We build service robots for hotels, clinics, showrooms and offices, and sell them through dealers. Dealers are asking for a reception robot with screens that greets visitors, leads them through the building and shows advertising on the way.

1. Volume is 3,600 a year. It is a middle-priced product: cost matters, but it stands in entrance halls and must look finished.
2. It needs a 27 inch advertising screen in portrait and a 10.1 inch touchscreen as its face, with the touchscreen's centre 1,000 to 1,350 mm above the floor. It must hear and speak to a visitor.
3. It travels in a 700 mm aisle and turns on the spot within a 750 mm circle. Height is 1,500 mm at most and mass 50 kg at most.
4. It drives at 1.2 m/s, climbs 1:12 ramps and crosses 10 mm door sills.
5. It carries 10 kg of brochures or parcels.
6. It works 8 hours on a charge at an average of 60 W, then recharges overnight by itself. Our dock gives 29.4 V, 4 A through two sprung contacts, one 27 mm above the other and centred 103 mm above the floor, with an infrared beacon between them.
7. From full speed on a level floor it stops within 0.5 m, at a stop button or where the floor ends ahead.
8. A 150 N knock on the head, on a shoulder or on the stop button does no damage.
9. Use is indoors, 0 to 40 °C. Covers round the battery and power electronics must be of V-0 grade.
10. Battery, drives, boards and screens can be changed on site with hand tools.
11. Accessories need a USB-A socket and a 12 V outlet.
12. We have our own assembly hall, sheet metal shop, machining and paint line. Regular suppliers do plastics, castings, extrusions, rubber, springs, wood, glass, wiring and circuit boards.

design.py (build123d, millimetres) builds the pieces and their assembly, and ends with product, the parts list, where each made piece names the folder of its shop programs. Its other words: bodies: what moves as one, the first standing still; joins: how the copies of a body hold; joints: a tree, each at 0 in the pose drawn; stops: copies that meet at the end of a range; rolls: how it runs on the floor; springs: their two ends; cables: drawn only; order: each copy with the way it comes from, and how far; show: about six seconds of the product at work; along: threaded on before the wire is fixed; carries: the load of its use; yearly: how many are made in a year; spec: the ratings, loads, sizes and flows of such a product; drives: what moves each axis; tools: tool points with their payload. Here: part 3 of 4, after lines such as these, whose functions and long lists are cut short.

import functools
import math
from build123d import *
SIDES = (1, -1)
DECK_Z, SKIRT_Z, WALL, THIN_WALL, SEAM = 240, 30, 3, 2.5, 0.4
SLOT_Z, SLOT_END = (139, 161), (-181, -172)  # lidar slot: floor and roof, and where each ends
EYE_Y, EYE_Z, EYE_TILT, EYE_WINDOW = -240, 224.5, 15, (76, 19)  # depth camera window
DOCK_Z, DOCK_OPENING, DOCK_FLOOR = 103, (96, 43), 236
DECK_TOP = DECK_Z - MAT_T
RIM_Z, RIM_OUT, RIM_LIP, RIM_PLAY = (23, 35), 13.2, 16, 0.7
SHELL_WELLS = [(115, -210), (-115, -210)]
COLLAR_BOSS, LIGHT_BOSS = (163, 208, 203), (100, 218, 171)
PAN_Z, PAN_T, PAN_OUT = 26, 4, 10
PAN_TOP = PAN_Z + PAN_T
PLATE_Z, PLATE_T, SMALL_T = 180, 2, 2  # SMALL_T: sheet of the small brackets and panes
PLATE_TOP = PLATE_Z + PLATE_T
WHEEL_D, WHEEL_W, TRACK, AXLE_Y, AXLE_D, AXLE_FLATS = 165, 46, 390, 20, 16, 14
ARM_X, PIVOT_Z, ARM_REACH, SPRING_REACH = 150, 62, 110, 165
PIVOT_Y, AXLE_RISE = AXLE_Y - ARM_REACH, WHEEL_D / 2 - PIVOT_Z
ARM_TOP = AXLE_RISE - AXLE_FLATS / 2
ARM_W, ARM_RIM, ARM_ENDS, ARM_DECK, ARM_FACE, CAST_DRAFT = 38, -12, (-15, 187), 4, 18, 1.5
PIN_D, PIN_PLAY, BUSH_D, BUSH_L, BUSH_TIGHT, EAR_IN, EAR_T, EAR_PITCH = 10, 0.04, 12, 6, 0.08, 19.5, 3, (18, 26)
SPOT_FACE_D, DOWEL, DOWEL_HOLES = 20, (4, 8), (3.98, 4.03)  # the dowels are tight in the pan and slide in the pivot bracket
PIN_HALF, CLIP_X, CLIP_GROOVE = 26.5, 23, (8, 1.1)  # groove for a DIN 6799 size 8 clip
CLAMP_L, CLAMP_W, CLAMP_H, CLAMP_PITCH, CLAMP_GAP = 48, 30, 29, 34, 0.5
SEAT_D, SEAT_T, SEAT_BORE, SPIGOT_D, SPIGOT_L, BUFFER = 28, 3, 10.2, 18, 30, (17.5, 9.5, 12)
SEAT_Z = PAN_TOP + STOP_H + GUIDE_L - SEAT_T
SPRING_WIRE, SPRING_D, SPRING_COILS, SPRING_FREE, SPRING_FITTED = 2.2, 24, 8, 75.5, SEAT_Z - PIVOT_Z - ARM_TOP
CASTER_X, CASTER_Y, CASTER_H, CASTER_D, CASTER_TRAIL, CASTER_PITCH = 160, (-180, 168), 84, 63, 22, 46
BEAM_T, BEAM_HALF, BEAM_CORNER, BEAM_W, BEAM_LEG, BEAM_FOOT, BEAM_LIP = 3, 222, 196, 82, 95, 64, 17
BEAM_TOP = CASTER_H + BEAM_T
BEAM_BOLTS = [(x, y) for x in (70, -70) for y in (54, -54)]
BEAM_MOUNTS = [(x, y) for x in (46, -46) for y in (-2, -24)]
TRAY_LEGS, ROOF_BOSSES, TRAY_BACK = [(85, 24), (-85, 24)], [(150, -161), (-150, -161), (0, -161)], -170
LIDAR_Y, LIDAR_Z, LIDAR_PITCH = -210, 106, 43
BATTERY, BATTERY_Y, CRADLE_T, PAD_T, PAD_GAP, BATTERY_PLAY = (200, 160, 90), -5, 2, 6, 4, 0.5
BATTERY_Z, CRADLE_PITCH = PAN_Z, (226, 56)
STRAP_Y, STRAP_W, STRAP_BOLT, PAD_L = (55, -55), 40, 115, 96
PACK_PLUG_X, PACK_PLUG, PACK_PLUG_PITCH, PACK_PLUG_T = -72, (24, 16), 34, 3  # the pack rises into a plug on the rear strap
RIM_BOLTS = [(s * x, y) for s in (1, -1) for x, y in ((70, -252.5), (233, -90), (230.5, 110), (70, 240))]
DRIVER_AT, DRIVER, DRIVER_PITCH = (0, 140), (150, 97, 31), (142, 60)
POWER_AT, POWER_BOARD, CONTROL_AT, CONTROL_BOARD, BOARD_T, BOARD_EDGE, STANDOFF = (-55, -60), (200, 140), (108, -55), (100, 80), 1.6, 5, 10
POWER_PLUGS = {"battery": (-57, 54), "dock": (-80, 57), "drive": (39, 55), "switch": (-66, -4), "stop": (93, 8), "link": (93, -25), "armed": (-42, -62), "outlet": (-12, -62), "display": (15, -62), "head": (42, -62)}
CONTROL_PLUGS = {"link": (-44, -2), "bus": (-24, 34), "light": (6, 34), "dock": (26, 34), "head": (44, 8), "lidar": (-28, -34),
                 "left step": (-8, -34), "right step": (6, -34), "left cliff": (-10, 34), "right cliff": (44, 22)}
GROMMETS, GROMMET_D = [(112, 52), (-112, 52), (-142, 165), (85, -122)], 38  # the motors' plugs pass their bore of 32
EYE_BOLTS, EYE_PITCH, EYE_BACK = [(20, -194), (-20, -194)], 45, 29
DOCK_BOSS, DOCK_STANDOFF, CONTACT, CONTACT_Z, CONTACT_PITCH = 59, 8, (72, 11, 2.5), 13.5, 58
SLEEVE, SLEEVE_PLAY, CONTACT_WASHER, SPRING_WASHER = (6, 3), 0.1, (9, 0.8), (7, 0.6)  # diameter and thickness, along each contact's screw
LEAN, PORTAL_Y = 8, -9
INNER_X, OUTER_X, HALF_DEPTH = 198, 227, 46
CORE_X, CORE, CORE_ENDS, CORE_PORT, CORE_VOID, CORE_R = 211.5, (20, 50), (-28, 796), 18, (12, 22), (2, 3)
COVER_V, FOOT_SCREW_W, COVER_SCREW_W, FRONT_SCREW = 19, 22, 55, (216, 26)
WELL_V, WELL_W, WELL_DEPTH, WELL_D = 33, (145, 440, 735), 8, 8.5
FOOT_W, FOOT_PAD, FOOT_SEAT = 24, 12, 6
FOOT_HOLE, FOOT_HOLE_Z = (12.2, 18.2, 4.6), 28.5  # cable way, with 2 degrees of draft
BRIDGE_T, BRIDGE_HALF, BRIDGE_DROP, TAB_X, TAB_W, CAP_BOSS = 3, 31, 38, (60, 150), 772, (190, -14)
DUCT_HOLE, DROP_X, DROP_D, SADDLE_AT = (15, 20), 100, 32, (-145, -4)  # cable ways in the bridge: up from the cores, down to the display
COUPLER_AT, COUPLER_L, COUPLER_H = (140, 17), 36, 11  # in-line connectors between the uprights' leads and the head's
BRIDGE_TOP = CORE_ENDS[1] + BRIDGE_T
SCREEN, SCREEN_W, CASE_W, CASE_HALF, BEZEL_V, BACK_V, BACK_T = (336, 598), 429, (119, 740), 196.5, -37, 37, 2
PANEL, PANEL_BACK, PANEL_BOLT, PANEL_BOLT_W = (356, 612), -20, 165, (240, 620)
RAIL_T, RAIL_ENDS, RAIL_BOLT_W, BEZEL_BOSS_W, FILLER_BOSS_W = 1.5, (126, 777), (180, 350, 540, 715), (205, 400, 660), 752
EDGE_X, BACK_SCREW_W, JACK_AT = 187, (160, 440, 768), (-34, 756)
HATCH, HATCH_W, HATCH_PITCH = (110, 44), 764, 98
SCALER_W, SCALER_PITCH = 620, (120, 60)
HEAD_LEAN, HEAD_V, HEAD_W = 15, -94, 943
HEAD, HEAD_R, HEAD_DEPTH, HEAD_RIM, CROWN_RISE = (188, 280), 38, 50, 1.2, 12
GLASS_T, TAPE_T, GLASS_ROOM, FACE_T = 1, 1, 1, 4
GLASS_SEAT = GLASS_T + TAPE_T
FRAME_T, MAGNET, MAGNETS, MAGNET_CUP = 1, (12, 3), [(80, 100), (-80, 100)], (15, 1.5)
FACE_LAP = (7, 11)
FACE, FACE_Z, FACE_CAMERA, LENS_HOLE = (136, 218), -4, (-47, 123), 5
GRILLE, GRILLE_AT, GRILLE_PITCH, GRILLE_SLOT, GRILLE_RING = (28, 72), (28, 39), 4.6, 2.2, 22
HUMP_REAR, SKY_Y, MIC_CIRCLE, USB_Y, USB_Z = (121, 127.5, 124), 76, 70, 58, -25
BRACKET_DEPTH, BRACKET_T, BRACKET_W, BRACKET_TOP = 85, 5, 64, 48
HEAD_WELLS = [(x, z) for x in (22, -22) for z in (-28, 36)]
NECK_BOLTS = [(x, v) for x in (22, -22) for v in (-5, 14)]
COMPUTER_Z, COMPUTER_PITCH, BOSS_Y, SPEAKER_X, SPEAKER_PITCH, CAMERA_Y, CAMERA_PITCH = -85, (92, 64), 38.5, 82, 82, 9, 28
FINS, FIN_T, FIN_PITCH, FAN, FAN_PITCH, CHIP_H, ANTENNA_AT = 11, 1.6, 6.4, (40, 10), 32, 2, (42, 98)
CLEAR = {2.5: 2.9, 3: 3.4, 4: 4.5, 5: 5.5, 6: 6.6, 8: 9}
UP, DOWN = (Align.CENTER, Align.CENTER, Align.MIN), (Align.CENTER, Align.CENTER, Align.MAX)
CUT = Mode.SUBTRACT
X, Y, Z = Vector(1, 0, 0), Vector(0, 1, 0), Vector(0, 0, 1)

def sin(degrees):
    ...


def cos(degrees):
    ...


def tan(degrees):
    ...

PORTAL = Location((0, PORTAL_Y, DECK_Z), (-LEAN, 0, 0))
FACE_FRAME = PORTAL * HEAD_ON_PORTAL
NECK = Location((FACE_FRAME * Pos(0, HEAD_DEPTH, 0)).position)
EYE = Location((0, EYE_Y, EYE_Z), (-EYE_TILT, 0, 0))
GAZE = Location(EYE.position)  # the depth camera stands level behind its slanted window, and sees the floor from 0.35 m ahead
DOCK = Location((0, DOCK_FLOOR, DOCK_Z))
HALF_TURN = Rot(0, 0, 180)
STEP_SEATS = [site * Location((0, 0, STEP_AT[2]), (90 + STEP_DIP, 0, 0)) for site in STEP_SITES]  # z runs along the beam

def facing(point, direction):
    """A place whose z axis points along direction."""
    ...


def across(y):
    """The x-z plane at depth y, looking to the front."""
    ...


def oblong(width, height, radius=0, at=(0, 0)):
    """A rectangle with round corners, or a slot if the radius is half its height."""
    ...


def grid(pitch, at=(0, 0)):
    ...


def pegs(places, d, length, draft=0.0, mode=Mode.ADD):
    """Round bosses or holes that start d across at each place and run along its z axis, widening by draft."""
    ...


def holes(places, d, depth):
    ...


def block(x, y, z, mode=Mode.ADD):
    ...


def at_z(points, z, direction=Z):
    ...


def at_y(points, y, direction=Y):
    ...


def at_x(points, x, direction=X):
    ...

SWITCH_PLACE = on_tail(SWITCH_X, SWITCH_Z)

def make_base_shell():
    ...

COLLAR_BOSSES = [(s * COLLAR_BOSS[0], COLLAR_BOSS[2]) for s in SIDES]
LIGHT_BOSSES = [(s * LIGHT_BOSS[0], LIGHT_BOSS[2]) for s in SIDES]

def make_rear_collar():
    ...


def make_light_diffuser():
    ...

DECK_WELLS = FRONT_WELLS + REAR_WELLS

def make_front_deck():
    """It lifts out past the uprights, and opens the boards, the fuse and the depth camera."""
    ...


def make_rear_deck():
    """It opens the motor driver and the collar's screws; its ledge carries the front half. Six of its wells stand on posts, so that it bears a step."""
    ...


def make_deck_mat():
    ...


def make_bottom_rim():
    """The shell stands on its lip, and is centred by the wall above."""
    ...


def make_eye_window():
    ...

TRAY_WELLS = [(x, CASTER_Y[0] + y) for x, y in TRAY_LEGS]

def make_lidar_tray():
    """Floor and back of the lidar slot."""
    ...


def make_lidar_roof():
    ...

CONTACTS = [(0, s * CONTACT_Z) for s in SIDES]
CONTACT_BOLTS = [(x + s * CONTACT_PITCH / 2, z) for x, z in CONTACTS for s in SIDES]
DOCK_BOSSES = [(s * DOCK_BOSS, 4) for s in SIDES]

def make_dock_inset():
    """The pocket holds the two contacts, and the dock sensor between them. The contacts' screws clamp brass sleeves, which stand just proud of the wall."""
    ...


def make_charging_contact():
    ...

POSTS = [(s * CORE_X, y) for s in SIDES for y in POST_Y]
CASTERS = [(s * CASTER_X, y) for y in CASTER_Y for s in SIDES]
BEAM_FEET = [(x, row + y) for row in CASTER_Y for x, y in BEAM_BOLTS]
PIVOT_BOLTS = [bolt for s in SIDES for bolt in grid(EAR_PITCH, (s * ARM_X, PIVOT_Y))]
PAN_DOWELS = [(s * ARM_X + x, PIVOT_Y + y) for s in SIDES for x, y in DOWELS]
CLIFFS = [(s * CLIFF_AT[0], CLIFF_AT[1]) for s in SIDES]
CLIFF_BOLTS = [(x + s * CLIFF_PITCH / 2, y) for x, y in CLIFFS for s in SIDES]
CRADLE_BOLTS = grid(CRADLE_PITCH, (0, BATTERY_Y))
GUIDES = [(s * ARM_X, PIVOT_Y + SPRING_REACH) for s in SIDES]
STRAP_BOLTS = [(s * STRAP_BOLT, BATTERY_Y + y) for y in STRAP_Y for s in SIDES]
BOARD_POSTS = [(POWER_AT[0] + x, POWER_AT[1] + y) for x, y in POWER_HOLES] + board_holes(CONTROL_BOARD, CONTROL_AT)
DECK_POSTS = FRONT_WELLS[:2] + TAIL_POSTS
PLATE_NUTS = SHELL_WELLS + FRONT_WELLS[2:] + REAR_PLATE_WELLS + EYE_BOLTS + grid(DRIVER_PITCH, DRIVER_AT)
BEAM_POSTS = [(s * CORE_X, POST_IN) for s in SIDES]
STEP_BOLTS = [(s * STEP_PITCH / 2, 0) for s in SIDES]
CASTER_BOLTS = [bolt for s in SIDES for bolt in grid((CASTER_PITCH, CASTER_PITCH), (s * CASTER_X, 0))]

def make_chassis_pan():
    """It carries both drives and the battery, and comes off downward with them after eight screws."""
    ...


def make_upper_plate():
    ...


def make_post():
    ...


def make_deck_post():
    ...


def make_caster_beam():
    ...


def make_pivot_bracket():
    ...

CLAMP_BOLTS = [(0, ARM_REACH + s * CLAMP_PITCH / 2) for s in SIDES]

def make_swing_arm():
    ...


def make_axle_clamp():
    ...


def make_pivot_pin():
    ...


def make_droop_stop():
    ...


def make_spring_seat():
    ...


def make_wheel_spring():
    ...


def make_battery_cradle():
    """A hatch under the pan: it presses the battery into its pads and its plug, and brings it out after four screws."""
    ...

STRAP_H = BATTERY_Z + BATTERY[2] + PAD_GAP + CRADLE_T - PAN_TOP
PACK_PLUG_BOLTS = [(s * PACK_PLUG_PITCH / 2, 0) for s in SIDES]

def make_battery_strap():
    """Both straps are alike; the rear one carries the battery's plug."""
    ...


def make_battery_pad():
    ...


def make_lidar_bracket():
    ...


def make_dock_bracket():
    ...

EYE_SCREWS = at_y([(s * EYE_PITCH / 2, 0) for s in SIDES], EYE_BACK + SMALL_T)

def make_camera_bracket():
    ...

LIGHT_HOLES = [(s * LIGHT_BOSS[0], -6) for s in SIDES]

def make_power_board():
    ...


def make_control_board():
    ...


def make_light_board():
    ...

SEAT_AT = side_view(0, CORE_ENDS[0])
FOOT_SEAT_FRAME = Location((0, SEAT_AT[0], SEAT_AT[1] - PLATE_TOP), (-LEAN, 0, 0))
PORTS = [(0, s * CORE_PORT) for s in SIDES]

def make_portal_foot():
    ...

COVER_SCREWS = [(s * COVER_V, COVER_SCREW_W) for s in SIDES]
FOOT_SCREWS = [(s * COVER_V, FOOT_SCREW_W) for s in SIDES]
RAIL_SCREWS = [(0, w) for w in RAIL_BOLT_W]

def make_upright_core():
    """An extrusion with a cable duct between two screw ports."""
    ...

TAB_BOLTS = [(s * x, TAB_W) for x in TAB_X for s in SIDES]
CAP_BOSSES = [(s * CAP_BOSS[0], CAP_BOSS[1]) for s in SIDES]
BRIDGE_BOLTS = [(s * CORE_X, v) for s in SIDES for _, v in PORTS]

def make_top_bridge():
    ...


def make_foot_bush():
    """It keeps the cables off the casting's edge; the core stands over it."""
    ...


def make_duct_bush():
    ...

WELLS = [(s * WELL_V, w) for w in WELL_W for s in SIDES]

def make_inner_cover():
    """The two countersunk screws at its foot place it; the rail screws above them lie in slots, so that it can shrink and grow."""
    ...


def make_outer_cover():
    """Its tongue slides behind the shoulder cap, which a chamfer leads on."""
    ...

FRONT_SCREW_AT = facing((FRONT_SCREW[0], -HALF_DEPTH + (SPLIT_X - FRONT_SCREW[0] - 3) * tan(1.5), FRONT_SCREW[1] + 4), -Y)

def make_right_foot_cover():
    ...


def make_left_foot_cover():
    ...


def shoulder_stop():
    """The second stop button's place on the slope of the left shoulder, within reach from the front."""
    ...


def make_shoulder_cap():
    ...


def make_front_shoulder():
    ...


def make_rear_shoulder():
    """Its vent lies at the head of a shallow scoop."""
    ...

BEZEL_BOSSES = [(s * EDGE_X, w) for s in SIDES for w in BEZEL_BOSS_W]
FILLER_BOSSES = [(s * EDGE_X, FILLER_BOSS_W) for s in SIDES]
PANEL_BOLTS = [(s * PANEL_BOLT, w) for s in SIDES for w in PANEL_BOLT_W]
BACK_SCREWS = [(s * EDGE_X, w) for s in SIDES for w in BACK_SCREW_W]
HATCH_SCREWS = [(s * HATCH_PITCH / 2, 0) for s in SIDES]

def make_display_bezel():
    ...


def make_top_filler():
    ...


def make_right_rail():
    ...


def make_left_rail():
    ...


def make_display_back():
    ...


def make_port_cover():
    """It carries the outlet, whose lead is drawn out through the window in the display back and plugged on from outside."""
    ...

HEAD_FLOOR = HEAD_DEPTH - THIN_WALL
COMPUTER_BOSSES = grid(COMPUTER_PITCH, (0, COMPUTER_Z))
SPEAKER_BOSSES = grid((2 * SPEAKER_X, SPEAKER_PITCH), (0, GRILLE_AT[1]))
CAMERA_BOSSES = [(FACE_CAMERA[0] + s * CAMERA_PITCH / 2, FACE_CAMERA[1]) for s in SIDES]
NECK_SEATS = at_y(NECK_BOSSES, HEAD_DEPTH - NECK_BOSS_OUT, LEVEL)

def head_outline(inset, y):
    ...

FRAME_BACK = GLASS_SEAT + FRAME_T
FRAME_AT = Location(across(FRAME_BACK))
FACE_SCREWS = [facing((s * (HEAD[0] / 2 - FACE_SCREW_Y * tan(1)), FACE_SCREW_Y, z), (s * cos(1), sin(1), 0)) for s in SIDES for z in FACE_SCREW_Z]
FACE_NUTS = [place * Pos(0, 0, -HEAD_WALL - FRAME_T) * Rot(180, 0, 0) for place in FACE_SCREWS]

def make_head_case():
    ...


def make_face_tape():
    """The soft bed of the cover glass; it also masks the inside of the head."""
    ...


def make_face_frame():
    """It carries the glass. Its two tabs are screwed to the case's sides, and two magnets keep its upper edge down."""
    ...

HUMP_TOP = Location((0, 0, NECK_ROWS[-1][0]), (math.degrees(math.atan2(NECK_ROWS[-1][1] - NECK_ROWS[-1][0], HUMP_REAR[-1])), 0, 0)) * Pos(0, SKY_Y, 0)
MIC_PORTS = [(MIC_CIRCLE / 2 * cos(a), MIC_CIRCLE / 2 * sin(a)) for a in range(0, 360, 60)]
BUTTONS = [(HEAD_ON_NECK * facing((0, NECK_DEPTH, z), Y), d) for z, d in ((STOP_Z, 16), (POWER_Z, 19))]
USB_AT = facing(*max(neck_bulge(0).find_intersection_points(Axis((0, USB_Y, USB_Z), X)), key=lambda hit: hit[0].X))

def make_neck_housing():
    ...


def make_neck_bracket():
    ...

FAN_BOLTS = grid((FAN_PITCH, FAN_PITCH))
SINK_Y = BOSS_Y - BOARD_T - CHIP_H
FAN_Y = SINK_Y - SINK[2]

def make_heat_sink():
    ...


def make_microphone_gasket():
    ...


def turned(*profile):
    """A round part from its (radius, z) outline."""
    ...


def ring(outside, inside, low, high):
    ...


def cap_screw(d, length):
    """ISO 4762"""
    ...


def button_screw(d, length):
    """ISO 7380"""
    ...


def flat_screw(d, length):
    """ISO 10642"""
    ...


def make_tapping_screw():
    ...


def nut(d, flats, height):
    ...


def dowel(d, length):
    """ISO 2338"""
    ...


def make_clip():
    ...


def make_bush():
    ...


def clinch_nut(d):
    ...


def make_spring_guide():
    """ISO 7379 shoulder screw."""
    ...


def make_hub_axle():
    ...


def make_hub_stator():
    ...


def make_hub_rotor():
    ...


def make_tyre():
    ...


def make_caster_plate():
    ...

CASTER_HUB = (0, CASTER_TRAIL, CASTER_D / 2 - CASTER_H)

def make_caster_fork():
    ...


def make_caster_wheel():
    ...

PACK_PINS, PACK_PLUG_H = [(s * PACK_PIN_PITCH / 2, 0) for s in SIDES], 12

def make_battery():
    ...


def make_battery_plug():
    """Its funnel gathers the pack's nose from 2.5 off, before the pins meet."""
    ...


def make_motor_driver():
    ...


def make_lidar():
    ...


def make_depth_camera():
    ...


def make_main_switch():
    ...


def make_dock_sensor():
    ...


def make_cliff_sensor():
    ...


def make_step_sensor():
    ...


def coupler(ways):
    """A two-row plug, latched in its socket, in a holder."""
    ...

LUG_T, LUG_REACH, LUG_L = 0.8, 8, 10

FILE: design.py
def make_ring_terminal():
    with BuildPart() as part:
        extrude(oblong(LUG_REACH + 6, 6, 3, (LUG_REACH / 2, 0)), amount=LUG_T)
        pegs(at_z([(LUG_REACH, 0)], 0), 4.4, LUG_L)
        holes(at_z([(0, 0)], 0), 3.2, LUG_T)
    return part.part


def make_wire_saddle():
    with BuildPart() as part:
        extrude(oblong(18, 18, 2), amount=1.5)
        extrude(Plane.YZ * oblong(15, 25, 3, (0, 13)), amount=2, both=True)
        extrude(Plane.YZ * oblong(12, 22, 1.5, (0, 13)), amount=2, both=True, mode=CUT)
    return part.part


SCALER_POSTS, SCALER_V = grid(SCALER_PITCH, (0, SCALER_W)), PANEL_BACK + 6


def make_display_panel():
    with BuildPart() as part:
        extrude(across(PANEL_BACK) * oblong(*PANEL, 1, (0, SCREEN_W)), amount=PANEL_BACK - BEZEL_V - THIN_WALL - 0.2)
        pegs(at_y(SCALER_POSTS, PANEL_BACK), 7, SCALER_V - PANEL_BACK)
        block((-20, 20), (PANEL_BACK, PANEL_BACK + 8), (SCALER_W - 130, SCALER_W - 120))
        holes(at_y(PANEL_BOLTS, PANEL_BACK, -Y), 4, 7)
        holes(at_y(SCALER_POSTS, SCALER_V, -Y), 3, 6)
    return part.part


def module(size, bolts, parts):
    """A bought board with its sockets and chips, each (x, y, width, depth, height)."""
    with BuildPart() as part:
        extrude(oblong(*size, 2), amount=BOARD_T)
        for x, y, width, depth, height in parts:
            block((x - width / 2, x + width / 2), (y - depth / 2, y + depth / 2), (BOARD_T, BOARD_T + height))
        holes(at_z(bolts, 0), 3.2, BOARD_T)
    return part.part


def make_scaler():
    return module((130, 70), grid(SCALER_PITCH), [(0, 0, 20, 20, 3), (30, -29, 16, 12, 7), (-30, -29, 10, 12, 9), (0, 30, 36, 8, 7)])


def make_computer():
    """Its chip has a thermal pad, and four tapped posts round it take the heat sink."""
    with BuildPart() as part:
        add(module((100, 72), grid(COMPUTER_PITCH), [(0, 0, 20, 20, CHIP_H), (0, -29, 30, 12, 3), (0, 30, 76, 9, 8), (43, 0, 11, 40, 8), (-43, 0, 11, 40, 8)]))
        pegs(at_z(FAN_BOLTS, BOARD_T), 6, CHIP_H)
        holes(at_z(FAN_BOLTS, 0), 3, BOARD_T + CHIP_H)
    return part.part


def make_fan():
    size, depth = FAN
    with BuildPart() as part:
        extrude(oblong(size, size, 3), amount=depth)
        holes(at_z([(0, 0)], 0), size - 2, depth)
        holes(at_z(FAN_BOLTS, 0), CLEAR[3], depth)
        Cylinder(10, depth - 1, align=UP)
        for turn in (0, 90):
            Box(size - 1, 2, 1.5, rotation=(0, 0, turn), align=UP)
        with Locations((0, 0, depth / 2 + 0.5)):
            with PolarLocations(13.5, 7):
                Box(9, 9, 0.8, rotation=(35, 0, 0))
    return part.part


def make_face_camera():
    with BuildPart() as part:
        add(module((36, 10), [(s * CAMERA_PITCH / 2, 0) for s in SIDES], [(0, 0, 8, 8, 5)]))
        Cylinder(LENS_HOLE / 2 - 0.5, CAMERA_Y - 0.3, align=UP)
    return part.part


def make_speaker():
    with BuildPart() as part:
        extrude(oblong(15, 66, 3), amount=28)
        extrude(oblong(9, SPEAKER_PITCH + 9, 4.5), amount=2)
        holes(at_z([(0, s * SPEAKER_PITCH / 2) for s in SIDES], 0), 3.2, 2)
    return part.part


def make_cover_glass():
    with BuildPart() as part:
        extrude(head_outline(HEAD_RIM + GLASS_ROOM, GLASS_T), amount=GLASS_T)
        holes(at_y([FACE_CAMERA], 0), LENS_HOLE, GLASS_T)
    return part.part


def make_face_panel():
    with BuildPart() as part:
        extrude(across(GLASS_SEAT) * oblong(*FACE, at=(0, FACE_Z)), amount=TAPE_T)
        extrude(across(GLASS_SEAT) * oblong(FACE[0] + FACE_LAP[0], FACE[1] + FACE_LAP[1], 1, (0, FACE_Z)), amount=-FACE_T)
    return part.part


def make_stop_button():
    return turned((0, -32), (7, -32), (7, -12), (8, -12), (8, 0), (11.5, 0), (11.5, 4), (7, 4), (7, 9), (15, 9), (15, 17, 3), (0, 19))


def make_power_button():
    return turned((0, -24), (8, -24), (8, -12), (9.5, -12), (9.5, 0), (12, 0), (11, 2), (8.5, 2), (8.5, 1), (7.5, 1), (7.5, 2.5), (0, 2.5))


def make_usb_socket():
    with BuildPart() as part:
        add(turned((0, -20), (7.5, -20), (7.5, -12), (9, -12), (9, 0), (11, 0), (10.5, 1.5), (0, 1.5)))
        block((-6.3, 6.3), (-2.6, 2.6), (-9, 1.5), CUT)  # USB-A
        block((-5.5, 5.5), (0.3, 2.1), (-9, 1))
    return part.part


def make_ceiling_camera():
    return turned((0, -24), (8, -24), (8, -14), (9, -14), (9, 0), (12, 0), (11, 1.5), (6, 1.5), (6, 0.5), (0, 1))


def make_microphone_array():
    with BuildPart() as part:
        add(ring(MIC_CIRCLE + 14, 18.5, -BOARD_T, 0))
        with Locations(*[(x, y, -BOARD_T) for x, y in MIC_PORTS]):
            Box(4, 3, 1, align=DOWN)
        block((-8, 8), (-27, -21), (-BOARD_T - 5, -BOARD_T))
    return part.part


def make_antenna():
    with BuildPart() as part:
        Box(40, 12, 0.5, align=UP)
    return part.part


def grommet(hole, sheet):
    r = hole / 2
    return turned((r - 3, -2), (r + 0.5, -2), (r + 1.5, 0), (r, 0), (r, sheet), (r + 3, sheet), (r + 3, sheet + 2), (r - 3, sheet + 2))


def make_jack():
    return turned((0, -13), (3.25, -13), (3.25, -8), (4, -8), (4, 0), (5, 0), (5, 2), (2.85, 2), (2.85, -7), (1.05, -7), (1.05, 0), (0, 0))


# ---- Where the copies stand. Right and left are as a visitor sees them; the right one comes first.
def on(frame, places):
    return [frame * place for place in places]


def laid(point, direction):
    """A place that keeps its x axis across the robot."""
    return Location(Plane(origin=point, x_dir=X, z_dir=direction))


V, W = Vector(0, cos(LEAN), -sin(LEAN)), Vector(0, sin(LEAN), cos(LEAN))
HEAD_IN, HEAD_UP = Vector(0, cos(HEAD_LEAN), -sin(HEAD_LEAN)), Vector(0, sin(HEAD_LEAN), cos(HEAD_LEAN))
EYE_IN = Vector(0, cos(EYE_TILT), -sin(EYE_TILT))
UPRIGHTS = [PORTAL, PORTAL * HALF_TURN]
BEAMS = [Pos(0, CASTER_Y[0], 0), Pos(0, CASTER_Y[1], 0) * HALF_TURN]
SWIVELS = [Pos(x, y, CASTER_H) * HALF_TURN for x, y in CASTERS]
CASTER_HUBS = [swivel * facing(CASTER_HUB, X) for swivel in SWIVELS]
ARMS = [Pos(s * ARM_X, PIVOT_Y, PIVOT_Z) for s in SIDES]
HUBS = [Location(Plane((s * TRACK / 2, AXLE_Y, WHEEL_D / 2), x_dir=Y * s, z_dir=X * s)) for s in SIDES]
HUB_BEARINGS = [hub * Pos(0, 0, z) for hub in HUBS for z in (9, -22)]
FEET = [Pos(s * CORE_X, 0, PLATE_TOP) for s in SIDES]
BOARD_Z = PLATE_Z + STANDOFF
LIGHT_BOARD_AT = laid((0, LIGHT_BOSS[1] - BOARD_T, LIGHT_BOSS[2] + LIGHT_HOLES[0][1]), Y)
SKY = NECK * HUMP_TOP

STOP_AT, POWER_BUTTON_AT = (NECK * place for place, _ in BUTTONS)
SHOULDER_STOP_AT = PORTAL * shoulder_stop()
M3_NUT, M4_WASHER = 2.4, 0.8
PACK_PLUG_AT = Pos(PACK_PLUG_X, BATTERY_Y + STRAP_Y[0], PAN_TOP + STRAP_H)
LUG_SEAT = -SLEEVE[1] - CONTACT_WASHER[1]
USB_NUT_RISE = 1.05  # its rim meets the curved wall
NUT_SEAT = Pos(0, 0, -THIN_WALL - 0.02) * Rot(180, 0, 0)
HATCH_AT = PORTAL * laid((0, BACK_V + BACK_T, HATCH_W), Y)
JACK_PLACE = PORTAL * facing((JACK_AT[0], BACK_V + 2 * BACK_T, JACK_AT[1]), Y)
SENSOR_PLACE = DOCK * facing((0, 0, 0), Y)
COUPLERS = {side: PORTAL * Location((side * COUPLER_AT[0], COUPLER_AT[1], BRIDGE_TOP), (0, 0, 90 + 90 * side)) for side in SIDES}

PLACES = {  # of the small parts that come in numbers
    "Post screw": [beam * place for beam in BEAMS for place in at_z(BEAM_POSTS, CASTER_H, -Z)],
    "Post": [beam * place for beam in BEAMS for place in at_z(BEAM_POSTS, BEAM_TOP)],
    "Deck post": at_z(DECK_POSTS, BEAM_TOP),
    "Deck post screw": at_z(DECK_POSTS, CASTER_H, -Z),
    "Cliff sensor": [Pos(x, y, PAN_TOP) for x, y in CLIFFS],
    "Cliff screw": at_z(CLIFF_BOLTS, PAN_TOP + SMALL_T),
    "Step sensor": STEP_SEATS,
    "Step screw": [seat * place for seat in STEP_SEATS for place in at_z(STEP_BOLTS, SMALL_T)],
    "Pivot dowel": at_z(PAN_DOWELS, PAN_Z),
    "Beam nut": [beam * place for beam in BEAMS for place in at_z(BEAM_BOLTS, PAN_TOP + BEAM_T) + at_z(CASTER_BOLTS, BEAM_TOP)],
    "Stop screw": at_z(GUIDES, PAN_Z, -Z),
    "Rim screw": at_z(RIM_BOLTS, RIM_Z[0], -Z),
    "Beam screw": at_z(BEAM_FEET, PAN_Z, -Z),
    "Caster screw": at_z([p for caster in CASTERS for p in grid((CASTER_PITCH, CASTER_PITCH), caster)], CASTER_H - 2.5, -Z),
    "Pivot screw": at_z(PIVOT_BOLTS, PAN_TOP + EAR_T),
    "Pivot bush": [arm * facing((s * ARM_FACE, 0, 0), X * s) for arm in ARMS for s in SIDES],
    "Pivot clip": [arm * Location(Plane((s * (CLIP_X + 0.05), 0, 0), x_dir=-Z, z_dir=X * s)) for arm in ARMS for s in SIDES],
    "Clamp screw": [arm * place for arm in ARMS for place in at_z(CLAMP_BOLTS, ARM_TOP + CLAMP_H)],
    "Strap screw": at_z(STRAP_BOLTS, PAN_TOP + CRADLE_T),
    "Plug screw": on(PACK_PLUG_AT, at_z(PACK_PLUG_BOLTS, PACK_PLUG_T)),
    "Cradle screw": at_z(CRADLE_BOLTS, PAN_Z - CRADLE_T, -Z),
    "Mount screw": [beam * place for beam in BEAMS for place in at_z(BEAM_MOUNTS, BEAM_TOP + SMALL_T)],
    "Lidar screw": at_z(grid((LIDAR_PITCH, LIDAR_PITCH), (0, LIDAR_Y)), LIDAR_Z - SMALL_T, -Z),
    "Tray screw": at_z(TRAY_WELLS, BEAM_TOP + THIN_WALL),
    "Roof screw": at_z(ROOF_BOSSES, SLOT_Z[1] + SMALL_T),
    "Contact screw": on(DOCK, at_y(CONTACT_BOLTS[::2], CONTACT[2])),
    "Terminal screw": on(DOCK, at_y(CONTACT_BOLTS[1::2], CONTACT[2])),
    "Contact sleeve": on(DOCK, at_y(CONTACT_BOLTS, 0, -Y)),
    "Contact washer": on(DOCK, at_y(CONTACT_BOLTS, -SLEEVE[1], -Y)),
    "Ring terminal": [DOCK * laid((x, LUG_SEAT, z), -Y) for x, z in CONTACT_BOLTS[1::2]],
    "Spring washer": on(DOCK, at_y(CONTACT_BOLTS[::2], LUG_SEAT, -Y) + at_y(CONTACT_BOLTS[1::2], LUG_SEAT - LUG_T, -Y)),
    "Contact nut": on(DOCK, at_y(CONTACT_BOLTS[::2], LUG_SEAT - SPRING_WASHER[1], -Y)),
    "Terminal nut": on(DOCK, at_y(CONTACT_BOLTS[1::2], LUG_SEAT - LUG_T - SPRING_WASHER[1], -Y)),
    "Inset screw": on(DOCK, at_y(DOCK_BOSSES, -THIN_WALL - DOCK_STANDOFF - SMALL_T, -Y)),
    "Grommet": at_z(GROMMETS, PLATE_Z),
    "Standoff": at_z(BOARD_POSTS, PLATE_Z),
    "Plate nut": at_z(PLATE_NUTS, PLATE_Z, -Z),
    "Wire saddle": [Pos(s * 80, 58.8, PLATE_TOP) for s in SIDES] + [PORTAL * Pos(*SADDLE_AT, BRIDGE_TOP)],
    "Board screw": at_z(BOARD_POSTS, BOARD_Z + BOARD_T),
    "Driver screw": at_z(grid(DRIVER_PITCH, DRIVER_AT), PLATE_TOP + 3),
    "Camera screw": on(GAZE, EYE_SCREWS),
    "Camera bracket screw": at_z(EYE_BOLTS, PLATE_TOP + SMALL_T),
    "Foot bush": [foot * Pos(0, SEAT_AT[0], FOOT_HOLE_Z) for foot in FEET],
    "Core screw": [foot * FOOT_SEAT_FRAME * place for foot in FEET for place in at_z(PORTS, -FOOT_SEAT, -Z)],
    "Foot screw": at_z(POSTS, PLATE_TOP + FOOT_PAD),
    "Shell screw": at_z(SHELL_WELLS, PLATE_TOP + THIN_WALL),
    "Light screw": at_y(LIGHT_BOSSES, LIGHT_BOSS[1] - BOARD_T, -Y),
    "Collar screw": at_y(COLLAR_BOSSES, COLLAR_BOSS[1] - PLATE_T, -Y),
    "Deck screw": at_z(DECK_WELLS, PLATE_TOP + THIN_WALL),
    "Cover screw": [upright * place for upright in UPRIGHTS for place in at_x(FOOT_SCREWS + COVER_SCREWS, INNER_X, -X)],
    "Front screw": [PORTAL * facing((s * FRONT_SCREW_AT.position.X, *tuple(FRONT_SCREW_AT.position)[1:]), -Y) for s in SIDES],
    "Front spacer": on(PORTAL, at_y([(s * FRONT_SCREW[0], FRONT_SCREW[1] + 4) for s in SIDES], -CORE[1] / 2, -Y)),
    "Outer cover screw": [upright * place for upright in UPRIGHTS for place in at_x(WELLS, INNER_X + WELL_DEPTH, -X)],
    "Bridge screw": on(PORTAL, at_z(BRIDGE_BOLTS, BRIDGE_TOP)),
    "Duct bush": on(PORTAL, at_z([(s * CORE_X, 0) for s in SIDES], BRIDGE_TOP)),
    "Bridge grommet": on(PORTAL, at_z([(s * DROP_X, 0) for s in SIDES], CORE_ENDS[1])),
    "Cap insert": on(PORTAL, at_z(CAP_BOSSES, BRIDGE_TOP, -Z)),
    "Cap screw": on(PORTAL, at_z(CAP_BOSSES, CORE_ENDS[1], -Z)),
    "Neck bolt": on(PORTAL, at_z(NECK_BOLTS, CORE_ENDS[1], -Z)),
    "Shoulder screw": [PORTAL * place for way in (-1, 1) for place in at_y(TAB_BOLTS, way * (BRIDGE_HALF + THIN_WALL), Y * way)],
    "Rail washer": [upright * place for upright in UPRIGHTS for place in at_x(RAIL_SCREWS, INNER_X - RAIL_T, -X)],
    "Rail screw": [upright * place for upright in UPRIGHTS for place in at_x(RAIL_SCREWS, INNER_X - RAIL_T - M4_WASHER, -X)],
    "Clinch nut": on(PORTAL, at_y(BACK_SCREWS, BACK_V - RAIL_T, -Y)),
    "Panel screw": on(PORTAL, at_y(PANEL_BOLTS, PANEL_BACK + RAIL_T)),
    "Scaler screw": on(PORTAL, at_y(SCALER_POSTS, SCALER_V + BOARD_T)),
    "Bezel screw": on(PORTAL, at_y(BEZEL_BOSSES + FILLER_BOSSES, PANEL_BACK + RAIL_T)),
    "Back screw": on(PORTAL, at_y(BACK_SCREWS, BACK_V + BACK_T)),
    "Port nut": on(HATCH_AT, at_z(HATCH_SCREWS, -BACK_T, -Z)),
    "Port screw": on(HATCH_AT, at_z(HATCH_SCREWS, BACK_T)),
    "Face nut": on(FACE_FRAME, FACE_NUTS),
    "Face screw": on(FACE_FRAME, FACE_SCREWS),
    "Fan screw": on(FACE_FRAME * Pos(0, 0, COMPUTER_Z), at_y(FAN_BOLTS, FAN_Y - FAN[1], -Y)),
    "Head screw": on(FACE_FRAME, at_y(HEAD_WELLS, BRACKET_DEPTH - THIN_WALL, -Y)),
    "Magnet": on(FACE_FRAME, at_y(MAGNETS, FRAME_BACK)),
    "Neck screw": [FACE_FRAME * seat * Pos(0, 0, -THIN_WALL) * Rot(180, 0, 0) for seat in NECK_SEATS],
    "Module screw": on(FACE_FRAME, at_y(COMPUTER_BOSSES, BOSS_Y - BOARD_T, -Y) + at_y(SPEAKER_BOSSES, BOSS_Y - 2, -Y) + at_y(CAMERA_BOSSES, CAMERA_Y - BOARD_T, -Y)),
}


def copies(name, piece):
    return [place * piece for place in PLACES[name]]


if __name__ == "__main__":
    m3x6, m4x6, m4x8, m5x8, m8x20, tapping = button_screw(3, 6), button_screw(4, 6), button_screw(4, 8), button_screw(5, 8), button_screw(8, 20), make_tapping_screw()
    m3x25, m4x10, small_screw, small_nut = button_screw(3, 25), button_screw(4, 10), flat_screw(2.5, 6), clinch_nut(2.5)
    post, beam, caster_plate, caster_fork, caster_wheel = make_post(), make_caster_beam(), make_caster_plate(), make_caster_fork(), make_caster_wheel()
    pivot_bracket, arm, pin, clamp = make_pivot_bracket(), make_swing_arm(), make_pivot_pin(), make_axle_clamp()
    axle, stator, rotor, tyre = make_hub_axle(), make_hub_stator(), make_hub_rotor(), make_tyre()
    hub_cover = turned((17.5, -22), (65, -22), (65, -19), (21, -19), (21, -12), (17.5, -12))
    stop, spring, seat, guide = make_droop_stop(), make_wheel_spring(), make_spring_seat(), make_spring_guide()
    pad, strap, contact, speaker, antenna = make_battery_pad(), make_battery_strap(), make_charging_contact(), make_speaker(), make_antenna()
    foot, core, inner_cover, outer_cover = make_portal_foot(), make_upright_core(), make_inner_cover(), make_outer_cover()
    assembly = Compound(children=[
        Pos(0, 0, PAN_Z) * make_chassis_pan(),  # Chassis pan-1
        Location() * make_bottom_rim(),  # Bottom rim-1
        *copies("Rim screw", m4x8),  # Rim screw
        *copies("Post", post),  # Post
        *copies("Post screw", button_screw(8, 16)),  # Post screw
        *copies("Deck post", make_deck_post()),  # Deck post
        *copies("Deck post screw", m4x10),  # Deck post screw
        *copies("Cliff sensor", make_cliff_sensor()),  # Cliff sensor
        *copies("Cliff screw", m3x6),  # Cliff screw
        *[place * beam for place in BEAMS],  # Caster beam
        *copies("Beam nut", clinch_nut(5)),  # Beam nut
        *copies("Beam screw", button_screw(5, 10)),  # Beam screw
        *[place * caster_plate for place in SWIVELS],  # Caster plate
        *[place * caster_fork for place in SWIVELS],  # Caster fork
        *[place * caster_wheel for place in CASTER_HUBS],  # Caster wheel
        *copies("Caster screw", m5x8),  # Caster screw
        *[place * pivot_bracket for place in on(Pos(0, 0, PAN_TOP - PIVOT_Z), ARMS)],  # Pivot bracket
        *copies("Pivot dowel", dowel(*DOWEL)),  # Pivot dowel
        *copies("Pivot screw", m4x8),  # Pivot screw
        *[place * arm for place in ARMS],  # Swing arm
        *copies("Pivot bush", make_bush()),  # Pivot bush
        *[place * pin for place in [arm * Rot(0, 90, 0) for arm in ARMS]],  # Pivot pin
        *copies("Pivot clip", make_clip()),  # Pivot clip
        *[place * clamp for place in on(Pos(0, ARM_REACH, ARM_TOP), ARMS)],  # Axle clamp
        *copies("Clamp screw", cap_screw(6, 45)),  # Clamp screw
        *[place * axle for place in HUBS],  # Hub axle
        *[place * stator for place in HUBS],  # Hub stator
        *[place * ring(64, 44, 3, 8) for place in HUBS],  # Hub encoder
        *[place * ring(22.8, 17, 0, 10) for place in HUB_BEARINGS],  # Hub inner ring
        *[place * ring(35, 22.9, 0, 10) for place in HUB_BEARINGS],  # Hub outer ring
        *[place * rotor for place in HUBS],  # Hub rotor
        *[place * ring(120, 113, -12, 12) for place in HUBS],  # Hub magnets
        *[place * hub_cover for place in HUBS],  # Hub cover
        *[place * tyre for place in HUBS],  # Tyre
        *[place * stop for place in at_z(GUIDES, PAN_TOP)],  # Droop stop
        *copies("Stop screw", button_screw(8, 12)),  # Stop screw
        *[place * spring for place in at_z(GUIDES, SEAT_Z - SPRING_FITTED)],  # Wheel spring
        *[place * seat for place in at_z(GUIDES, SEAT_Z)],  # Spring seat
        *[place * ring(*BUFFER[:2], -BUFFER[2], 0) for place in at_z(GUIDES, SEAT_Z - SPIGOT_L)],  # Rise buffer
        *[place * guide for place in at_z(GUIDES, SEAT_Z + SEAT_T)],  # Spring guide
        Pos(0, BATTERY_Y, PAN_Z - CRADLE_T) * make_battery_cradle(),  # Battery cradle-1
        *copies("Cradle screw", m4x6),  # Cradle screw
        Pos(0, BATTERY_Y, BATTERY_Z) * make_battery(),  # Battery-1
        *[Pos(0, BATTERY_Y + y, BATTERY_Z + BATTERY[2] + PAD_GAP - PAD_T) * pad for y in STRAP_Y],  # Battery pad
        *[Pos(0, BATTERY_Y + y, PAN_TOP) * strap for y in STRAP_Y],  # Battery strap
        *copies("Strap screw", m4x6),  # Strap screw
        PACK_PLUG_AT * make_battery_plug(),  # Battery plug-1
        *copies("Plug screw", m3x6),  # Plug screw
        Pos(0, CASTER_Y[0], BEAM_TOP) * make_lidar_bracket(),  # Lidar bracket-1
        Pos(0, LIDAR_Y, LIDAR_Z) * make_lidar(),  # Lidar-1
        *copies("Lidar screw", m3x6),  # Lidar screw
        *copies("Mount screw", m3x6),  # Mount screw
        Location() * make_lidar_tray(),  # Lidar tray-1
        *copies("Tray screw", m3x6),  # Tray screw
        Pos(0, 0, SLOT_Z[1]) * make_lidar_roof(),  # Lidar roof-1
        *copies("Roof screw", tapping),  # Roof screw
        Pos(0, CASTER_Y[1], BEAM_TOP) * make_dock_bracket(),  # Dock bracket-1
        DOCK * make_dock_inset(),  # Dock inset-1
        *copies("Inset screw", tapping),  # Inset screw
        *[DOCK * laid((x, 0, z), Y) * contact for x, z in CONTACTS],  # Charging contact
        *copies("Contact screw", flat_screw(3, 12)),  # Contact screw
        *copies("Terminal screw", flat_screw(3, 12)),  # Terminal screw
        *copies("Contact sleeve", ring(SLEEVE[0], 3.2, 0, SLEEVE[1])),  # Contact sleeve
        *copies("Contact washer", ring(CONTACT_WASHER[0], 3.2, 0, CONTACT_WASHER[1])),  # Contact washer
        *copies("Spring washer", ring(SPRING_WASHER[0], 3.2, 0, SPRING_WASHER[1])),  # Spring washer
        *copies("Contact nut", nut(3, 5.5, M3_NUT)),  # Contact nut
        *copies("Ring terminal", make_ring_terminal()),  # Ring terminal
        *copies("Terminal nut", nut(3, 5.5, M3_NUT)),  # Terminal nut
        SENSOR_PLACE * make_dock_sensor(),  # Dock sensor-1
        SENSOR_PLACE * NUT_SEAT * nut(12, 14, 3),  # Dock sensor nut-1
        Pos(0, 0, PLATE_Z) * make_upper_plate(),  # Upper plate-1
        *copies("Plate nut", clinch_nut(4)),  # Plate nut
        *copies("Step sensor", make_step_sensor()),  # Step sensor
        *copies("Step screw", m3x6),  # Step screw
        *copies("Wire saddle", make_wire_saddle()),  # Wire saddle
        *copies("Grommet", grommet(GROMMET_D, PLATE_T)),  # Grommet
        *copies("Standoff", ring(4.2, 3, 0, STANDOFF)),  # Standoff
        Pos(*POWER_AT, BOARD_Z) * make_power_board(),  # Power board-1
        Pos(*CONTROL_AT, BOARD_Z) * make_control_board(),  # Control board-1
        *copies("Board screw", m3x6),  # Board screw
        Pos(*DRIVER_AT, PLATE_TOP) * make_motor_driver(),  # Motor driver-1
        *copies("Driver screw", m4x8),  # Driver screw
        Location() * make_camera_bracket(),  # Camera bracket-1
        GAZE * make_depth_camera(),  # Depth camera-1
        *copies("Camera screw", m3x6),  # Camera screw
        *copies("Camera bracket screw", m4x6),  # Camera bracket screw
        *[place * foot for place in FEET],  # Portal foot
        *copies("Foot bush", make_foot_bush()),  # Foot bush
        *[place * core for place in [upright * Pos(CORE_X, 0, 0) for upright in UPRIGHTS]],  # Upright core
        *copies("Core screw", cap_screw(8, 20)),  # Core screw
        *copies("Foot screw", cap_screw(8, 30)),  # Foot screw
        Location() * make_base_shell(),  # Base shell-1
        EYE * laid((0, WALL, -0.3), Y) * make_eye_window(),  # Eye window-1
        SWITCH_PLACE * make_main_switch(),  # Main switch-1
        SWITCH_PLACE * NUT_SEAT * Pos(0, 0, WALL - THIN_WALL + 0.04) * nut(16, 19, 3),  # Main switch nut-1
        *copies("Shell screw", m4x8),  # Shell screw
        Location() * make_rear_collar(),  # Rear collar-1
        Location() * make_light_diffuser(),  # Light diffuser-1
        LIGHT_BOARD_AT * make_light_board(),  # Light board-1
        *copies("Light screw", tapping),  # Light screw
        *copies("Collar screw", tapping),  # Collar screw
        Location() * make_front_deck(),  # Front deck-1
        Location() * make_rear_deck(),  # Rear deck-1
        *copies("Deck screw", m4x10),  # Deck screw
        Pos(0, 0, DECK_TOP) * make_deck_mat(),  # Deck mat-1
        PORTAL * make_right_foot_cover(),  # Right foot cover-1
        PORTAL * make_left_foot_cover(),  # Left foot cover-1
        *copies("Front spacer", ring(6, 3.2, 0, 18)),  # Front spacer
        *copies("Front screw", m3x25),  # Front screw
        *[place * inner_cover for place in UPRIGHTS],  # Inner cover
        *copies("Cover screw", flat_screw(4, 10)),  # Cover screw
        *[place * outer_cover for place in UPRIGHTS],  # Outer cover
        *copies("Outer cover screw", tapping),  # Outer cover screw
        PORTAL * make_top_bridge(),  # Top bridge-1
        *copies("Bridge screw", m8x20),  # Bridge screw
        *copies("Duct bush", make_duct_bush()),  # Duct bush
        *copies("Bridge grommet", grommet(DROP_D, BRIDGE_T)),  # Bridge grommet
        COUPLERS[1] * coupler(10),  # Data coupler-1
        COUPLERS[-1] * coupler(8),  # Power coupler-1
        PORTAL * make_shoulder_cap(),  # Shoulder cap-1
        *copies("Cap insert", ring(5, 4, -8, 0)),  # Cap insert
        *copies("Cap screw", m4x8),  # Cap screw
        PORTAL * make_front_shoulder(),  # Front shoulder-1
        PORTAL * make_rear_shoulder(),  # Rear shoulder-1
        *copies("Shoulder screw", flat_screw(3, 6)),  # Shoulder screw
        PORTAL * make_right_rail(),  # Right rail-1
        PORTAL * make_left_rail(),  # Left rail-1
        *copies("Rail washer", ring(9, 4.3, 0, M4_WASHER)),  # Rail washer
        *copies("Rail screw", m4x10),  # Rail screw
        *copies("Clinch nut", clinch_nut(4)),  # Clinch nut
        PORTAL * make_display_panel(),  # Display panel-1
        *copies("Panel screw", m4x6),  # Panel screw
        PORTAL * laid((0, SCALER_V, SCALER_W), Y) * make_scaler(),  # Scaler-1
        *copies("Scaler screw", m3x6),  # Scaler screw
        PORTAL * make_display_bezel(),  # Display bezel-1
        PORTAL * make_top_filler(),  # Top filler-1
        *copies("Bezel screw", tapping),  # Bezel screw
        PORTAL * make_display_back(),  # Display back-1
        *copies("Back screw", m4x6),  # Back screw
        *copies("Port nut", small_nut),  # Port nut
        HATCH_AT * make_port_cover(),  # Port cover-1
        *copies("Port screw", small_screw),  # Port screw
        JACK_PLACE * make_jack(),  # Outlet jack-1
        JACK_PLACE * Pos(0, 0, -BACK_T - 4) * nut(8, 13, 4),  # Jack nut-1
        PORTAL * make_neck_bracket(),  # Neck bracket-1
        *copies("Neck bolt", m5x8),  # Neck bolt
        FACE_FRAME * make_head_case(),  # Head case-1
        *copies("Head screw", m4x8),  # Head screw
        NECK * make_neck_housing(),  # Neck housing-1
        *copies("Neck screw", tapping),  # Neck screw
        *[place * make_stop_button() for place in (STOP_AT, SHOULDER_STOP_AT)],  # Stop button
        *[place * NUT_SEAT * Pos(0, 0, deeper) * nut(16, 19, 3) for place, deeper in ((STOP_AT, 0), (SHOULDER_STOP_AT, WALL - THIN_WALL + 0.04))],  # Stop button nut
        POWER_BUTTON_AT * make_power_button(),  # Power button-1
        POWER_BUTTON_AT * NUT_SEAT * nut(19, 22, 3),  # Power button nut-1
        NECK * USB_AT * make_usb_socket(),  # USB socket-1
        NECK * USB_AT * NUT_SEAT * Pos(0, 0, USB_NUT_RISE) * ring(22, 18, 0, 3),  # USB nut-1
        SKY * make_ceiling_camera(),  # Ceiling camera-1
        SKY * Pos(0, 0, -THIN_WALL - SMALL_T) * make_microphone_gasket(),  # Microphone gasket-1
        SKY * Pos(0, 0, -THIN_WALL - 1.4) * make_microphone_array(),  # Microphone array-1
        SKY * Pos(0, 0, -THIN_WALL - 1.4 - BOARD_T - 3) * nut(18, 22, 3),  # Ceiling camera nut-1
        FACE_FRAME * laid((0, BOSS_Y, COMPUTER_Z), -Y) * make_computer(),  # Computer-1
        FACE_FRAME * Pos(0, SINK_Y, COMPUTER_Z) * HALF_TURN * make_heat_sink(),  # Heat sink-1
        FACE_FRAME * laid((0, FAN_Y, COMPUTER_Z), -Y) * make_fan(),  # Fan-1
        *copies("Fan screw", m3x25),  # Fan screw
        *[FACE_FRAME * laid((s * SPEAKER_X, BOSS_Y, GRILLE_AT[1]), -Y) * speaker for s in SIDES],  # Speaker
        FACE_FRAME * laid((FACE_CAMERA[0], CAMERA_Y, FACE_CAMERA[1]), -Y) * make_face_camera(),  # Face camera-1
        *copies("Module screw", tapping),  # Module screw
        *[FACE_FRAME * laid((s * ANTENNA_AT[0], HEAD_FLOOR, ANTENNA_AT[1]), -Y) * antenna for s in SIDES],  # Antenna
        FACE_FRAME * make_cover_glass(),  # Cover glass-1
        FACE_FRAME * Location(across(GLASS_SEAT)) * make_face_tape(),  # Face tape-1
        FACE_FRAME * FRAME_AT * make_face_frame(),  # Face frame-1
        *copies("Face nut", small_nut),  # Face nut
        *copies("Face screw", small_screw),  # Face screw
        *copies("Magnet", turned((0, 0), (MAGNET[0] / 2, 0), (MAGNET[0] / 2, MAGNET[1]), (0, MAGNET[1]))),  # Magnet
        FACE_FRAME * make_face_panel(),  # Face panel-1
    ])


# ---- The product
def made(name, material, finish):
    return {name: {"folder": name.lower().replace(" ", "_"), "material": material, "finish": finish}}


def bought(name, finish, grams, material="ABS", threads=()):
    return {"bought": name, "finish": finish, "grams": grams, "material": material, **({"threads": list(threads)} if threads else {})}


def thread(d, pitch, start, end, male=False):
    return {"male": male, "d": d, "pitch": pitch, "from": list(start), "to": list(end)}


def all_of(name, first=1, last=None):
    return [f"{name}-{k}" for k in range(first, (last or len(PLACES[name])) + 1)]


def put(names, way=None, travel=40):
    """A step of the order; a bare name stands for all its copies."""
    names = names if isinstance(names, list) else all_of(names) if names in PLACES else [names]
    return {"put": names, **({"from": [round(c, 5) for c in way], "travel": travel} if way is not None else {})}


def group(name, *steps):
    return {"group": name, "steps": list(steps)}


def pair(name):
    return [f"{name}-1", f"{name}-2"]


GREY, WHITE, BLACK, POWDER = "#5c5d61 plastic", "#f0f0f2 plastic", "#1b1c20 plastic", "black paint"
HUB_MOTOR = "brushless hub servo motor 6.5 inch 24 V 150 W, 5 N m, two 6003 bearings, Hall sensors and 1024-line encoder"
CASTER = "swivel castor 63 mm with soft grey TPU tread, 60 x 60 plate, 50 kg"

STANDARD = {  # the machine screws come with a locking patch, which is not drawn
    "ISO7380 M3x6": ["Lidar screw", "Mount screw", "Tray screw", "Board screw", "Camera screw", "Scaler screw", "Cliff screw", "Step screw", "Plug screw"],
    "ISO7380 M3x25": ["Front screw", "Fan screw"],
    "ISO7380 M4x6": ["Strap screw", "Cradle screw", "Camera bracket screw", "Panel screw", "Back screw"],
    "ISO7380 M4x8": ["Rim screw", "Pivot screw", "Driver screw", "Shell screw", "Head screw", "Cap screw"],
    "ISO7380 M4x10": ["Rail screw", "Deck screw", "Deck post screw"],
    "ISO7380 M5x8": ["Caster screw", "Neck bolt"],
    "ISO7380 M5x10": ["Beam screw"],
    "ISO7380 M8x12": ["Stop screw"],
    "ISO7380 M8x16": ["Post screw"],
    "ISO7380 M8x20": ["Bridge screw"],
    "ISO4762 M6x45": ["Clamp screw"],
    "ISO4762 M8x20": ["Core screw"],
    "ISO4762 M8x30": ["Foot screw"],
    "ISO10642 M2.5x6": ["Face screw", "Port screw"],
    "ISO10642 M3x6": ["Shoulder screw"],
    "ISO10642 M3x12": ["Contact screw", "Terminal screw"],
    "ISO10642 M4x10": ["Cover screw"],
    "TAPPING 2.9x9.5": ["Roof screw", "Inset screw", "Light screw", "Collar screw", "Outer cover screw", "Bezel screw", "Neck screw", "Module screw"],
    "ISO4032 M3": ["Contact nut", "Terminal nut"],
    "ISO7089 M4": ["Rail washer"],
    "ISO4035 M8x1": ["Jack nut"],
    "ISO2338 4x8": ["Pivot dowel"],
    "DIN6799 8": ["Pivot clip"],
    "INSERT M4x8": ["Cap insert"],
    "CLINCH M2.5": ["Face nut", "Port nut"],
    "CLINCH M4": ["Clinch nut", "Plate nut"],
    "CLINCH M5": ["Beam nut"],
    "MAGNET 12x3": ["Magnet"],
    "STANDOFF M3x10": ["Standoff"],
    "JACK 5.5x2.1": ["Outlet jack"],
}


def hub_parts(k, turning):
    names, rings = (("Hub rotor", "Hub magnets", "Hub cover", "Tyre"), "Hub outer ring") if turning else (("Hub axle", "Hub stator", "Hub encoder"), "Hub inner ring")
    return [f"{name}-{k}" for name in names] + all_of(rings, 2 * k - 1, 2 * k)


def caster_steps(k):
    return put([f"Caster plate-{k}", f"Caster fork-{k}", f"Caster wheel-{k}"], -Z, 90), put(all_of("Caster screw", 4 * k - 3, 4 * k), -Z)


def beam_steps(k, name, *deck_posts):
    return [
        group(name, put(f"Caster beam-{k}"), put(all_of("Beam nut", 12 * k - 11, 12 * k), Z, 70), put(all_of("Post", 2 * k - 1, 2 * k), Z), put(all_of("Post screw", 2 * k - 1, 2 * k), -Z),
              put(all_of("Deck post", *deck_posts), Z), put(all_of("Deck post screw", *deck_posts), -Z), *caster_steps(2 * k - 1), *caster_steps(2 * k)),
        put(f"@{name}", Z, 100),
    ]


def wheel_steps(k, side):
    inboard = X * -side
    return [
        group(f"drive {k}", put(f"Swing arm-{k}"), put(f"Pivot bush-{2 * k - 1}", X, 15), put(f"Pivot bush-{2 * k}", -X, 15), put(hub_parts(k, False) + hub_parts(k, True), Z, 100),
              put(f"Axle clamp-{k}", Z), put(all_of("Clamp screw", 2 * k - 1, 2 * k), Z, 50)),
        put(f"@drive {k}", Z, 200), put(f"Pivot pin-{k}", inboard, 60), put(all_of("Pivot clip", 2 * k - 1, 2 * k), Z, 30), put(f"Wheel spring-{k}", Z, 100),
        group(f"guide {k}", put(f"Spring guide-{k}"), put(f"Spring seat-{k}", -Z, 100), put(f"Rise buffer-{k}", -Z, 70)), put(f"@guide {k}", Z, 120),
    ]


def upright_steps(k, side, name):
    inboard = X * -side
    return [
        put(f"{name} foot cover-1", inboard), put(f"Front spacer-{k}", W), put(f"Front screw-{k}", -V), put(f"Inner cover-{k}", inboard), put(all_of("Cover screw", 4 * k - 3, 4 * k), inboard),
        put(f"Outer cover-{k}", -inboard), put(all_of("Outer cover screw", 6 * k - 5, 6 * k), inboard),
    ]


DECK_LIFT = 62  # its wells clear the shell's edge
SWING = 5.1  # degrees each way: 10 mm at the wheel
NAMES = ((1, 1, "right"), (2, -1, "left"))
DECK = ["Front deck-1", "Rear deck-1"]
USB_OUT, SWITCH_OUT, SHOULDER_OUT = Plane(USB_AT).z_dir, Plane(SWITCH_PLACE).z_dir, Plane(SHOULDER_STOP_AT).z_dir
SKY_UP = Plane(SKY).z_dir


def cable(d, colour, *corners, on_arm=None):
    """A cable through its corners, each rounded to more than three diameters; its end may lie on a swing arm."""
    corners = [Vector(corner) for corner in corners]
    ways = [(b - a).normalized() for a, b in zip(corners, corners[1:])]
    stations = [(corners[0], ways[0])]
    for corner, before, after in zip(corners[1:], ways, ways[1:]):
        reach = 3.3 * d * tan(before.get_angle(after) / 2)
        stations += [(corner - before * reach, before), (corner + after * reach, after)]
    stations.append((corners[-1], ways[-1]))
    bodies = ["frame"] * (len(stations) - 3) + [on_arm or "frame"] * 3
    return {"d": d, "finish": f"{colour} rubber", "through": [[body, [round(c, 2) for c in point], [round(c, 4) for c in way]] for body, (point, way) in zip(bodies, stations)]}


def within(frame, *points):
    return [(frame * Pos(point)).position for point in points]


def plug(board_at, place, height, rise, aside=0):
    """A lead that leaves an upright plug and rises to a height."""
    x, y = board_at[0] + place[0] + aside, board_at[1] + place[1]
    return [(x, y, BOARD_Z + BOARD_T + height), (x, y, rise)]


def up_the_core(side, outer, v, lane):
    """From a lane on the upper plate through the foot and the core's duct to above the bridge."""
    x, y, z = side * (CORE_X + (2.4 if outer else -2.4)), SEAT_AT[0] + v, PLATE_TOP + (4 if outer else 9)
    return [(lane, y, z), (x, y - (SEAT_AT[1] - z) * tan(LEAN), z), *within(PORTAL, (x, v, BRIDGE_TOP + (20 if outer else 15)))]


def to_coupler(side, row):
    """From above the core into one row of a coupler."""
    x, v, w = COUPLER_AT[0] + COUPLER_L / 2, COUPLER_AT[1] + 2.5 * row, BRIDGE_TOP + COUPLER_H / 2
    return within(PORTAL, (side * (x + 12 + 3 * row), v, w), (side * x, v, w))


def from_coupler(side, row):
    """The head's tail that is plugged into it."""
    x, v, w = COUPLER_AT[0] - COUPLER_L / 2, COUPLER_AT[1] + 2.5 * row, BRIDGE_TOP + COUPLER_H / 2
    return within(PORTAL, (side * x, v, w), (side * (x - 40), v, w))


def into_head(x, z, socket):
    """Through the back of the head case and down to the computer's upper sockets."""
    return within(FACE_FRAME, (x, 88, z), (x, 22, z), (socket, 33, -34), (socket, 33, COMPUTER_TOP))


XH_HEIGHT, PH_HEIGHT, VH_HEIGHT, MINI_FIT_HEIGHT, COMPUTER_TOP = 7, 6, 10, 13, COMPUTER_Z + 34.5
LOW_LANE, HIGH_LANE = 212.5, 217.5  # of the leads between the boards and the deck's ribs
XT_Y, XT60_Z, XT30_Z, XT60_PIN, XT30_PIN = POWER_AT[1] + POWER_BOARD[1] / 2 + 1, BOARD_Z + BOARD_T + 4.2, BOARD_Z + BOARD_T + 2.6, 3.6, 2.5
DRIVER_Y, DRIVER_Z = DRIVER_AT[1] - DRIVER[1] / 2, PLATE_TOP + 15
PACK_X, PACK_Y, PACK_Z = PACK_PLUG_AT.position + Z * PACK_PLUG_H
INLET_X, CHARGE_X, DRIVE_X = (POWER_AT[0] + POWER_PLUGS[name][0] for name in ("battery", "dock", "drive"))
SWITCH_PLUG = (POWER_AT[0] + POWER_PLUGS["switch"][0], POWER_AT[1] + POWER_PLUGS["switch"][1])
LUG_X, LUG_Y = CONTACT_BOLTS[1][0] + LUG_REACH, DOCK_FLOOR + LUG_SEAT - LUG_L
OVER_BRIDGE, UNDER_CAP = BRIDGE_TOP + 15, BRIDGE_TOP + 20


def to_control(name, rise, height=XH_HEIGHT):
    return reversed(plug(CONTROL_AT, CONTROL_PLUGS[name], height, rise))
